Visit note: online shop for robot gripper spares

The customer sells own-brand spares to people who run small pick-and-place robots. They want a flat vacuum suction cup, complete with its M5 male fitting, for smooth, flat work such as glass and coated panels. They expect to sell 50,000 a year and want to pay about €0.90 each from us.

**What it must do, at 0.6 bar below atmosphere**
- Nominal holding force 10 N, which is the figure for their listing.
- Carry 0.5 kg under a level, dry face, lifted at 2.5 m/s², with a safety factor of 1.5.
- Carry 0.25 kg on an upright face at slow speed, or under a level face in moves at 5 m/s².
- Take up 1.5 mm of height difference and 5 degrees of tilt.
- Survive a 10 N landing. Nothing hard may touch the work.

**What it must fit**
- Robot port: M5-6H, 5.5 mm deep, its mouth countersunk to 5.3 mm, with a flat face 10 mm across. Fitters use thread sealant and tighten to 1 N m.
- Smallest clear patch on the work: 20 mm across. The arm places within 0.5 mm.
- At most 18 mm from port face to work before the vacuum comes on, and at most 2.5 g, because the arms are small.

**Surroundings and returns**
- There is light oil mist, and ozone from static eliminators.
- Units travel in padded envelopes. Their present returns are units that came apart or arrived with a nicked sealing edge. The unit must stand a 20 N pull without separating.
- When the sealing edge wears, users want to be running again within a minute, without disturbing the sealed port.

**Our side**
We mould rubber and turn small metal parts. Our presses take two-plate tools, our lathes have one spindle, and we have no line for bonding rubber to metal.

## Design

## What the lip has to hold

The hardest rated lift is 0.5 kg at 2.5 m/s²: 0.5 × (9.81 + 2.5) = 6.2 N, or 9.2 N with the factor of 1.5. On an upright face, with friction of 0.5, 0.25 kg needs 2.45 / 0.5 × 1.5 = 7.4 N. The level lift therefore sizes the cup.

At 0.06 N/mm², 9.2 N needs a sealed circle of √(4 × 9.2 / (π × 0.06)) = 14.0 mm. The nominal 10 N needs 14.6 mm. A lip seals on a smaller circle than its rim once it lies down, so the rim must be wider than either.

## How wide, and how to hold the rubber

| Choice | Option | Result |
|---|---|---|
| Lip diameter | 15 mm | In proportion it seals on about 12.7 mm and holds 7.6 N, which is too little |
| | **17 mm** | Seals on about 14.4 mm. Laid flat it is at most 18.8 mm wide, or 19.8 mm with the placing error |
| | 18 mm | Laid flat, about 19.9 mm. With the placing error it needs 20.9 mm, and the patch is 20 mm |
| Rubber to fitting | Bonded | Needs a bonding line, and a worn lip means opening the sealed port |
| | Clamped by a ring | Easy to renew, but adds a piece and a tool |
| | **Pushed over a barb** | No added piece, and the cup changes while the fitting stays in the port |

The unit is therefore two pieces, a soft cup and a hollow fitting, which I call the nipple. A customer with a nicked lip can be sent a cup alone.

## A lip that flattens without being dragged inward

A thin, plain cone settles easily, but the vacuum pulls its rim inward and the sealed circle shrinks. I keep the edge thin and put a thick ring just inside it.

- The edge is 0.5 mm thick, so that the mould fills.
- A 0.25 mm flat land touches the work first.
- A 6 degree band runs in to a 14 mm circle, where the wall is about 1.1 mm thick. A 3 mm radius there lets the seal roll as the lip flattens.
- The wall grows to about 1.5 mm at the root.

The floor stands 2 mm above the rim plane at its 8 mm edge and stops on the work. It is dished another 0.3 mm towards the throat, so the vacuum still reaches its area when it is down. I estimate that the vacuum alone draws the lip through 1.6 to 1.8 mm. At 5 degrees of tilt the rim's two sides differ by 17 × tan 5° = 1.5 mm, which is inside the 2 mm stroke. The rubber is its own return spring.

A 14.4 mm seal gives 163 mm² × 0.06 = 9.8 N. I expect the lip to peel slightly earlier, at 9.5 to 9.6 N on a dry face and 9.4 N on a wet one. A thicker lip would reach 10 N but give up stroke, and the brief needs both. Before release the ring near the rim must be thickened until the lip holds 10 N, with the root, where the lip bends, left as it is. Moulded samples must show that the vacuum still draws it through at least 1.5 mm. The model still has the thinner ring.

These figures need rubber of 55 Shore A. At 50 I estimate 9.0 N, which is below the 9.2 N required.

## A barb that seals and hooks

The nipple has a 4.4 mm shank and a 6 mm barb with a square back. The cup's collar is moulded with a 3.8 mm bore, so the shank stretches it by 16%. That stretch is the air seal.

The barb stands 0.8 mm a side beyond the shank and hooks under the collar. The collar is 3.8 mm long on a 3.5 mm shank, and the 0.3 mm of squeeze keeps the neck pressed against the nipple's hexagon. The hexagon's underside takes the landing load.

At 20 N, the neck's thinnest section, around the barb pocket, carries 20 / 41.8 mm² = 0.5 MPa. I estimate that the hook holds 35 N or more.

The barb ends 6 mm above the rim plane. With the 2 mm stroke used up, metal is still about 4 mm from the work. A 10 N landing squeezes the neck by about 10 / 41.8 / 3 × 9.8 = 0.8 mm, taking the rubber's modulus as 3 N/mm², which leaves about 3 mm.

## The thin wall in an M5 stud

The stud is 5 mm long, for the 5.5 mm port. A relief 4.0 mm across, beside the hexagon, lets the shoulder seat before the thread runs out. Its root radius widens it to 4.8 mm at the shoulder, which the port's 5.3 mm countersink clears. With a 2.5 mm air bore the wall there is 0.75 mm, or 7.7 mm², and this is the stud's weakest section.

- Tightening to 1 N m pulls with about 1 / (0.2 × 0.005) = 1,000 N, which is 131 MPa.
- About half the torque twists the relief, adding 47 MPa of shear. Combined: √(131² + 3 × 47²) = 154 MPa.
- Wet sealant lowers the friction and raises this by about a fifth, to 185 MPa.

Aluminium 6061-T6 yields at 240 MPa or more. Brass would also be strong enough, but the nipple's 0.33 cm³ would weigh 2.8 g in brass and break the mass limit by itself. In aluminium it weighs 0.9 g.

The hexagon is 8 mm across flats, a standard spanner size. It covers the flat on top of the neck, which is also 8 mm across.

## Materials and making at 50,000 a year

| Piece | Material | Process | What the process asks of the shape |
|---|---|---|---|
| Cup | Chloroprene, 55 Shore A | Compression moulded in two plates, trimmed, tumbled frozen | Parting line at the rim's outer edge; a pocket that strips off its core |
| Nipple | Aluminium 6061-T6 | Sawn from 8 mm hexagon bar, turned in two set-ups, tumbled | Round features at both ends; the bar's own flats left as they are |

Chloroprene stands both ozone and light oil. Nitrile is better in oil but cracks in ozone, and EPDM is the reverse.

The €0.90 aim favours compression moulding, which needs no runner or gate. It also favours hexagon bar, because no flats have to be milled.

One pin on the core plate forms the throat, pocket and collar bore. As the cup is stripped, only the 4.4 mm throat passes the 5.6 mm pin head. It stretches by 27%, helped by a 30 degree ramp. The collar and its ledge, which seal and hold, are not dragged over the head. Parting at the rim's outer edge keeps flash off the sealing face.

The lathe faces, turns, relieves, threads and drills the stud end in one set-up, then turns the spigot in the second. Tumbling removes burrs that would cut the rubber.

## Air path, assembly and renewal

There are no bought parts, cables or hoses. Air runs through the throat and the nipple into the robot's port, and the path is nowhere narrower than 2.5 mm.

1. Check the rim and collar for nicks, and blow out the bore.
2. Hold the nipple by its hexagon and wet the barb with water or alcohol, not oil.
3. Push the neck on, keeping the load off the lip, until it snaps home against the hexagon.
4. Tug the cup and test it for leaks on glass.
5. Put sealant on the thread, screw the unit in and tighten to 1 N m.

A worn cup is pulled off by hand and a new one pushed on. The nipple stays sealed in the port.

## Check against the brief

| Target | Verdict |
|---|---|
| 10 N nominal | Missed: estimated 9.4 to 9.6 N |
| 0.5 kg lifted at 2.5 m/s², factor 1.5 | To be tested: needs 9.2 N, so the margin is thin |
| 0.25 kg upright, or at 5 m/s² | To be tested: each needs 7.4 N at friction 0.5; oil mist may lower the friction, which must stay above 0.4, or the lip's underside needs ribs that grip through the oil |
| 1.5 mm height difference | To be tested: estimated 1.6 to 1.8 mm by vacuum alone |
| 5 degrees of tilt | To be tested. Together with the height difference it isn't shown: for the whole rim to touch at every height, the floor's edge needs 1.5 + (8.5 + 4) × tan 5° = 2.6 mm, past the 2 mm stroke. Before release the neck must be shown to lean and squeeze enough for the rest, or the stroke be made longer |
| 10 N landing | To be tested |
| Nothing hard on the work | Met: about 4 mm clear at full stroke, and about 3 mm in a 10 N landing |
| M5 port, 1 N m with sealant | Met: 5 mm stud, about 185 MPa against 240 |
| 20 mm patch, 0.5 mm placing error | Met: 19.8 mm at most |
| 18 mm from port face to work | Met: 16 mm |
| 2.5 g | Met: about 1.8 g |
| Oil mist and ozone | Suitable material; life to be tested |
| 20 N pull | To be tested: estimated 35 N or more |
| Travel in padded envelopes | To be tested: the rim is exposed, so each unit is packed in its own bag |
| Renewal within a minute | To be tested |
| €0.90 | Not costed: served by compression moulding, hexagon bar and the push fit; mould cavities, press time and lathe time for 50,000 a year must be priced before release |

These weak spots stay open:

- The holding force depends on rubber hardness, so every batch must be checked. The thickened ring must also hold 9.5 N, which the sideways limit below needs, in the softest rubber that the check lets through.
- Sideways moves with 0.5 kg are limited to about 1.4 m/s² on a dry face: (4.9 + 0.5 × 1.4 / 0.5) × 1.5 = 9.5 N. The customer must be asked to state this limit in the listing.
- If the vacuum fails, the load drops. A check valve on the robot only delays this, as air leaks in under the lip, so the instructions sent with the unit must keep people from under the load. The customer has yet to agree to enclose them.

design.py (build123d, millimetres) builds the pieces and their assembly, and ends with product, the parts list, where each made piece names the folder of its shop programs. Its other words: bodies: what moves as one, the first standing still; joins: how the copies of a body hold; joints: a tree, each at 0 in the pose drawn; holds_by: the pair that keeps a setting, or hand, or load; order: each copy with the way it comes from, and how far; show: about six seconds of the product at work; stands: false if it is held, hung or bolted down; mounted: what a wall, door or bench holds; flexes: a piece that bends as the hinge; part_of: the larger machine; yearly: how many are made in a year; spec: the ratings, loads, sizes and flows of such a product; turn: leaves its place by turning; tools: tool points with their payload.

FILE: design.py
"""Flat vacuum suction cup, 17 mm: a chloroprene cup snapped onto a hollow M5 nipple."""
from math import ceil, cos, radians, tan

from build123d import *


# Cup: the rim lies on z = 0. It is drawn as moulded, so collar and pocket overlap the spigot by what they stretch;
# the neck's swelling once it is fitted, about 0.4 across, is left out
LIP_D = 17.0
RIM_H = 0.5
RIM_LAND = 0.25  # flat that first touches the work and seals, right out to the lip's diameter
SEAL_D = 14.0  # a shallow sealing band runs in to here; the thick ring above it keeps the rim from being dragged inward
SEAL_ANGLE = 6
SEAL_R = 3.0  # the seal rolls over this blend as the lip flattens
CONE_H = 3.3  # rim plane to the lip's root
NECK_D = 9.2
CUP_H = 11.8
ROOT_R = 0.3
NECK_EDGE_R = 0.6
STROKE = 2.0  # rim plane to the edge of the floor, which stops on the work
FLOOR_D = 8.0  # leaves a lip wall of 1.5 at the root, which the vacuum alone bends through 1.7 of the stroke
FLOOR_DISH = 0.3  # keeps the floor open to the vacuum at full stroke
FLOOR_R = 2.0
THROAT_D = 4.4  # stretches 27 % over the pocket's core as the cup is stripped
COLLAR_D = 3.8  # stretched 16 % over the shank, which is the seal
COLLAR_L = 3.8  # long enough not to roll over the barb
COLLAR_SQUEEZE = 0.3  # between barb and hexagon; outlasts the moulding's 0.1 and the stretched collar's shortening
COLLAR_LEAD = 0.4  # guides the barb in
POCKET_D = 5.6  # hugs the barb; its core leaves through the throat, away from the ledge that the barb hooks under
POCKET_H = 2.3
POCKET_ANGLE = 30  # the ramp from pocket to throat, which slides over the core
LEDGE_ROOT_R = 0.3  # no notch for a tear to start from
LEDGE_EDGE_R = 0.2
INNER_R = 0.5

# Nipple: the underside of the hexagon lies on z = 0
HEX_AF = 8.0  # ISO 272 spanner size
HEX_H = 4.2
HEX_CORNER_R = 0.3  # the soft corners of drawn and tumbled bar
HEX_CHAMFER_ANGLE = 30
HEX_BREAK = 0.15
THREAD_D = 5.0  # ISO 261 M5 x 0.8, right hand, for the robot's M5 port
PITCH = 0.8
THREAD_ANGLE = 60
THREAD_CREST_D = 4.9  # class 6g
THREAD_ROOT_D = 4.05
THREAD_ROOT_W = 0.2  # gives a pitch diameter of 4.40, in class 6g
STUD_L = 5.0
STUD_CHAMFER = 0.4
RELIEF_D = 4.0  # the weakest section: 153 MPa at an M5 fitting's usual 1 N m, and 229 at 1.5 N m dry, under the least yield of 240
RELIEF_W = 1.2  # shoulder to the middle of the relief's 45 degree flank
RELIEF_R = 0.4
BORE_D = 2.5
BORE_BREAK = 0.1
SHANK_D = 4.4
SHANK_L = COLLAR_L - COLLAR_SQUEEZE  # holds the neck against the hexagon
BARB_D = 6.0  # hooks 0.8 a side under the stretched collar
BARB_L = 2.3
BARB_TIP_D = COLLAR_D  # enters the free collar
BARB_ANGLE = 30  # lead-in
BARB_BREAK = 0.1  # spares the rubber
NIPPLE_TURN = 210

# Sizes that follow
POCKET_TOP = CUP_H - COLLAR_L
POCKET_FLOOR = POCKET_TOP - POCKET_H
POCKET_RAMP_L = (POCKET_D - THROAT_D) / 2 / tan(radians(POCKET_ANGLE))
LAND_D = LIP_D - 2 * RIM_LAND
SEAL_H = (LAND_D - SEAL_D) / 2 * tan(radians(SEAL_ANGLE))
FLOOR_TOP = STROKE + FLOOR_DISH
HEX_AC = HEX_AF / cos(radians(30))
HEX_CHAMFER_H = (HEX_AC - HEX_AF) / 2 * tan(radians(HEX_CHAMFER_ANGLE))
STUD_END = HEX_H + STUD_L
RELIEF_DEPTH = (THREAD_CREST_D - RELIEF_D) / 2
RELIEF_TOP = HEX_H + RELIEF_W + RELIEF_DEPTH / 2
THREAD_RUN_OUT = HEX_H + RELIEF_W - PITCH / 2
THREAD_TURNS = ceil((STUD_END - THREAD_RUN_OUT) / PITCH)
BARB_END = -SHANK_L - BARB_L
BARB_LEAD_L = (BARB_D - BARB_TIP_D) / 2 / tan(radians(BARB_ANGLE))

# Ratings
VACUUM_BAR = 0.6  # below the atmosphere
HOLDING_N = 10  # nominal; by calculation the lip peels off dry glass at 9.5 to 9.6, and off a wet face at 9.4
PULL_OFF_N = 20  # what the cup must bear on its barb, which holds 35 and more
# The payload is half the nominal holding force, under a level, dry face. It keeps a factor of 1.5 when lifted at 2.5 m/s2
# or moved sideways at 1.4 m/s2 (friction 0.5); on an upright face, or for moves at 5 m/s2, half of it is carried
PAYLOAD_KG = 0.5
NECK_TILT = 5


def corners(sketch, *points):
    """The vertices of a sketch that lie at these (radius, height) points."""
    return [sketch.vertices().sort_by_distance(point)[0] for point in points]


def make_cup():
    with BuildPart() as cup:
        # Lip and neck
        with BuildSketch(Plane.XZ) as outside:
            root, neck_edge = (NECK_D / 2, CONE_H), (NECK_D / 2, CUP_H)
            Polygon((0, 0), (LIP_D / 2, 0), (LIP_D / 2, RIM_H), root, neck_edge, (0, CUP_H), align=None)
            fillet(corners(outside, root), ROOT_R)
            fillet(corners(outside, neck_edge), NECK_EDGE_R)
        revolve(axis=Axis.Z)
        # Hollow under the lip: sealing band, cone and floor
        with BuildSketch(Plane.XZ) as hollow:
            band_edge, floor_edge, throat_mouth = (SEAL_D / 2, SEAL_H), (FLOOR_D / 2, STROKE), (THROAT_D / 2, FLOOR_TOP)
            Polygon((0, 0), (LAND_D / 2, 0), band_edge, floor_edge, throat_mouth, (THROAT_D / 2, CONE_H), (0, CONE_H), align=None)
            fillet(corners(hollow, band_edge), SEAL_R)
            fillet(corners(hollow, floor_edge), FLOOR_R)
            fillet(corners(hollow, throat_mouth), INNER_R)
        revolve(axis=Axis.Z, mode=Mode.SUBTRACT)
        # Throat, pocket for the barb, and the collar's bore with its lead-in
        with BuildSketch(Plane.XZ) as seat:
            ramp = (THROAT_D / 2, POCKET_FLOOR), (POCKET_D / 2, POCKET_FLOOR + POCKET_RAMP_L)
            ledge_root, ledge_edge = (POCKET_D / 2, POCKET_TOP), (COLLAR_D / 2, POCKET_TOP)
            Polygon((0, CONE_H), (THROAT_D / 2, CONE_H), *ramp, ledge_root, ledge_edge,
                    (COLLAR_D / 2, CUP_H - COLLAR_LEAD), (COLLAR_D / 2 + COLLAR_LEAD, CUP_H), (0, CUP_H), align=None)
            fillet(corners(seat, *ramp), INNER_R)
            fillet(corners(seat, ledge_root), LEDGE_ROOT_R)
            fillet(corners(seat, ledge_edge), LEDGE_EDGE_R)
        revolve(axis=Axis.Z, mode=Mode.SUBTRACT)
    return cup.part


def thread_groove():
    """One turn of the thread's vee, rising from z = 0."""
    root, mouth = THREAD_ROOT_D / 2, THREAD_D / 2
    half_mouth = THREAD_ROOT_W / 2 + (mouth - root) * tan(radians(THREAD_ANGLE / 2))
    with BuildPart(mode=Mode.PRIVATE) as groove:
        with BuildLine():
            Helix(PITCH, PITCH, THREAD_D / 2)
        with BuildSketch(Plane.XZ):
            Polygon((root, -THREAD_ROOT_W / 2), (mouth, -half_mouth), (mouth, half_mouth), (root, THREAD_ROOT_W / 2), align=None)
        sweep(is_frenet=True)
    return groove.part


def make_nipple():
    groove = thread_groove()
    with BuildPart() as nipple:
        # Hexagon, its corners chamfered on the lathe
        with BuildSketch() as bar:
            RegularPolygon(HEX_AF / 2, 6, major_radius=False)
            fillet(bar.vertices(), HEX_CORNER_R)
        extrude(amount=HEX_H)
        with BuildSketch(Plane.XZ):
            Polygon((HEX_AF / 2, HEX_H), (HEX_AC / 2, HEX_H - HEX_CHAMFER_H), (HEX_AC / 2, HEX_H), align=None)
            Polygon((HEX_AC / 2 - HEX_BREAK, 0), (HEX_AC / 2, 0), (HEX_AC / 2, HEX_BREAK), align=None)
        revolve(axis=Axis.Z, mode=Mode.SUBTRACT)
        # Stud, with a relief that lets the shoulder seat on the port's face
        with BuildSketch(Plane.XZ) as stud:
            relief_root, tip = (RELIEF_D / 2, HEX_H), (THREAD_CREST_D / 2, STUD_END)
            Polygon((0, 0), (THREAD_D / 2, 0), (THREAD_D / 2, HEX_H), relief_root, (RELIEF_D / 2, RELIEF_TOP - RELIEF_DEPTH),
                    (THREAD_CREST_D / 2, RELIEF_TOP), tip, (0, STUD_END), align=None)
            fillet(corners(stud, relief_root), RELIEF_R)
            chamfer(corners(stud, tip), STUD_CHAMFER)
        revolve(axis=Axis.Z)
        # Thread
        for turn in range(THREAD_TURNS):
            with Locations((0, 0, THREAD_RUN_OUT + turn * PITCH)):
                add(groove, mode=Mode.SUBTRACT)
        # Spigot: the shank, and the barb whose square back carries the load
        with BuildSketch(Plane.XZ) as spigot:
            hook = (BARB_D / 2, -SHANK_L)
            Polygon((0, BARB_END), (BARB_TIP_D / 2, BARB_END), (BARB_D / 2, BARB_END + BARB_LEAD_L), hook,
                    (SHANK_D / 2, -SHANK_L), (SHANK_D / 2, 0), (0, 0), align=None)
            chamfer(corners(spigot, hook), BARB_BREAK)
        revolve(axis=Axis.Z)
        # Air passage
        with Locations((0, 0, STUD_END)):
            Hole(BORE_D / 2)
        chamfer(nipple.edges(Select.LAST).filter_by(GeomType.CIRCLE), BORE_BREAK)
    return nipple.part


if __name__ == "__main__":
    cup, nipple = make_cup(), make_nipple()
    assembly = Compound(children=[
        Location((0, 0, 0)) * cup,  # Cup-1
        Location((0, 0, CUP_H), (0, 0, NIPPLE_TURN)) * nipple,  # Nipple-1
    ])

product = {
    "name": "Flat vacuum suction cup 17 mm, M5 male",
    "yearly": 50000,
    "part_of": "pick-and-place robot",
    "stands": False,
    "mounted": ["Nipple-1"],
    "pieces": {
        "Cup": {"folder": "cup", "material": "rubber CR", "finish": "#272930 rubber"},  # 55 Shore A
        "Nipple": {"folder": "nipple", "material": "aluminium 6061-T6", "finish": "aluminium"},
    },
    "bodies": {"lip": ["Cup-1"], "nipple": ["Nipple-1"]},
    "joins": [["Cup-1", "Nipple-1", "snap"]],
    # No drives: the vacuum flattens the lip until the cup's floor stops on the work (slide),
    # the neck leans to meet slanted work (turn), and the rubber springs back from both.
    # The neck leans alike in every direction, and one is listed
    # The stud is screwed into the robot once, to 1 N m, with thread sealant that seals and locks it: it stands under mates, not as a joint
    "joints": [{"name": "flex", "type": "turn-slide", "on": "lip", "moves": "nipple", "at": [0, 0, STROKE], "axis": [0, 0, 1], "about": [0, 1, 0],
                "range": {"slide": [-STROKE, 0], "turn": [-NECK_TILT, NECK_TILT]}, "flexes": "Cup-1", "holds_by": "load"}],
    "tools": [{"on": "Cup-1", "at": [0, 0, 0], "payload_kg": PAYLOAD_KG}],
    # The nipple is held by its hexagon, and the wetted neck is pushed over the barb; a worn cup is pulled off the same way.
    "order": [{"put": ["Nipple-1"]}, {"put": ["Cup-1"], "from": [0, 0, -1], "travel": 8}],
    "show": [
        {"move": {"flex.turn": NECK_TILT}, "seconds": 0.7},
        {"move": {"flex.turn": -NECK_TILT}, "seconds": 1.2},
        {"move": {"flex.turn": 0}, "seconds": 0.7},
        {"move": {"flex.slide": -STROKE}, "seconds": 1.2},
        {"move": {"flex.slide": -STROKE}, "seconds": 1.2},
        {"move": {"flex.slide": 0}, "seconds": 1.0},
    ],
    "spec": {
        "size": [LIP_D, LIP_D, CUP_H + STUD_END],
        "grams": 1.8,
        "mates": [["Nipple-1", "M5"]],
        # The pull-off test, and a landing as hard as the holding force
        "loads": [{"on": "Nipple-1", "newtons": PULL_OFF_N, "way": [0, 0, 1], "at": [0, 0, CUP_H + STUD_END]},
                  {"on": "Nipple-1", "newtons": HOLDING_N, "way": [0, 0, -1], "at": [0, 0, CUP_H + STUD_END]}],
        "flows": [{"of": "air", "bar": -VACUUM_BAR, "in": [0, 0, FLOOR_TOP + 1], "out": [0, 0, CUP_H + STUD_END - 1], "bore": BORE_D}],
    },
}
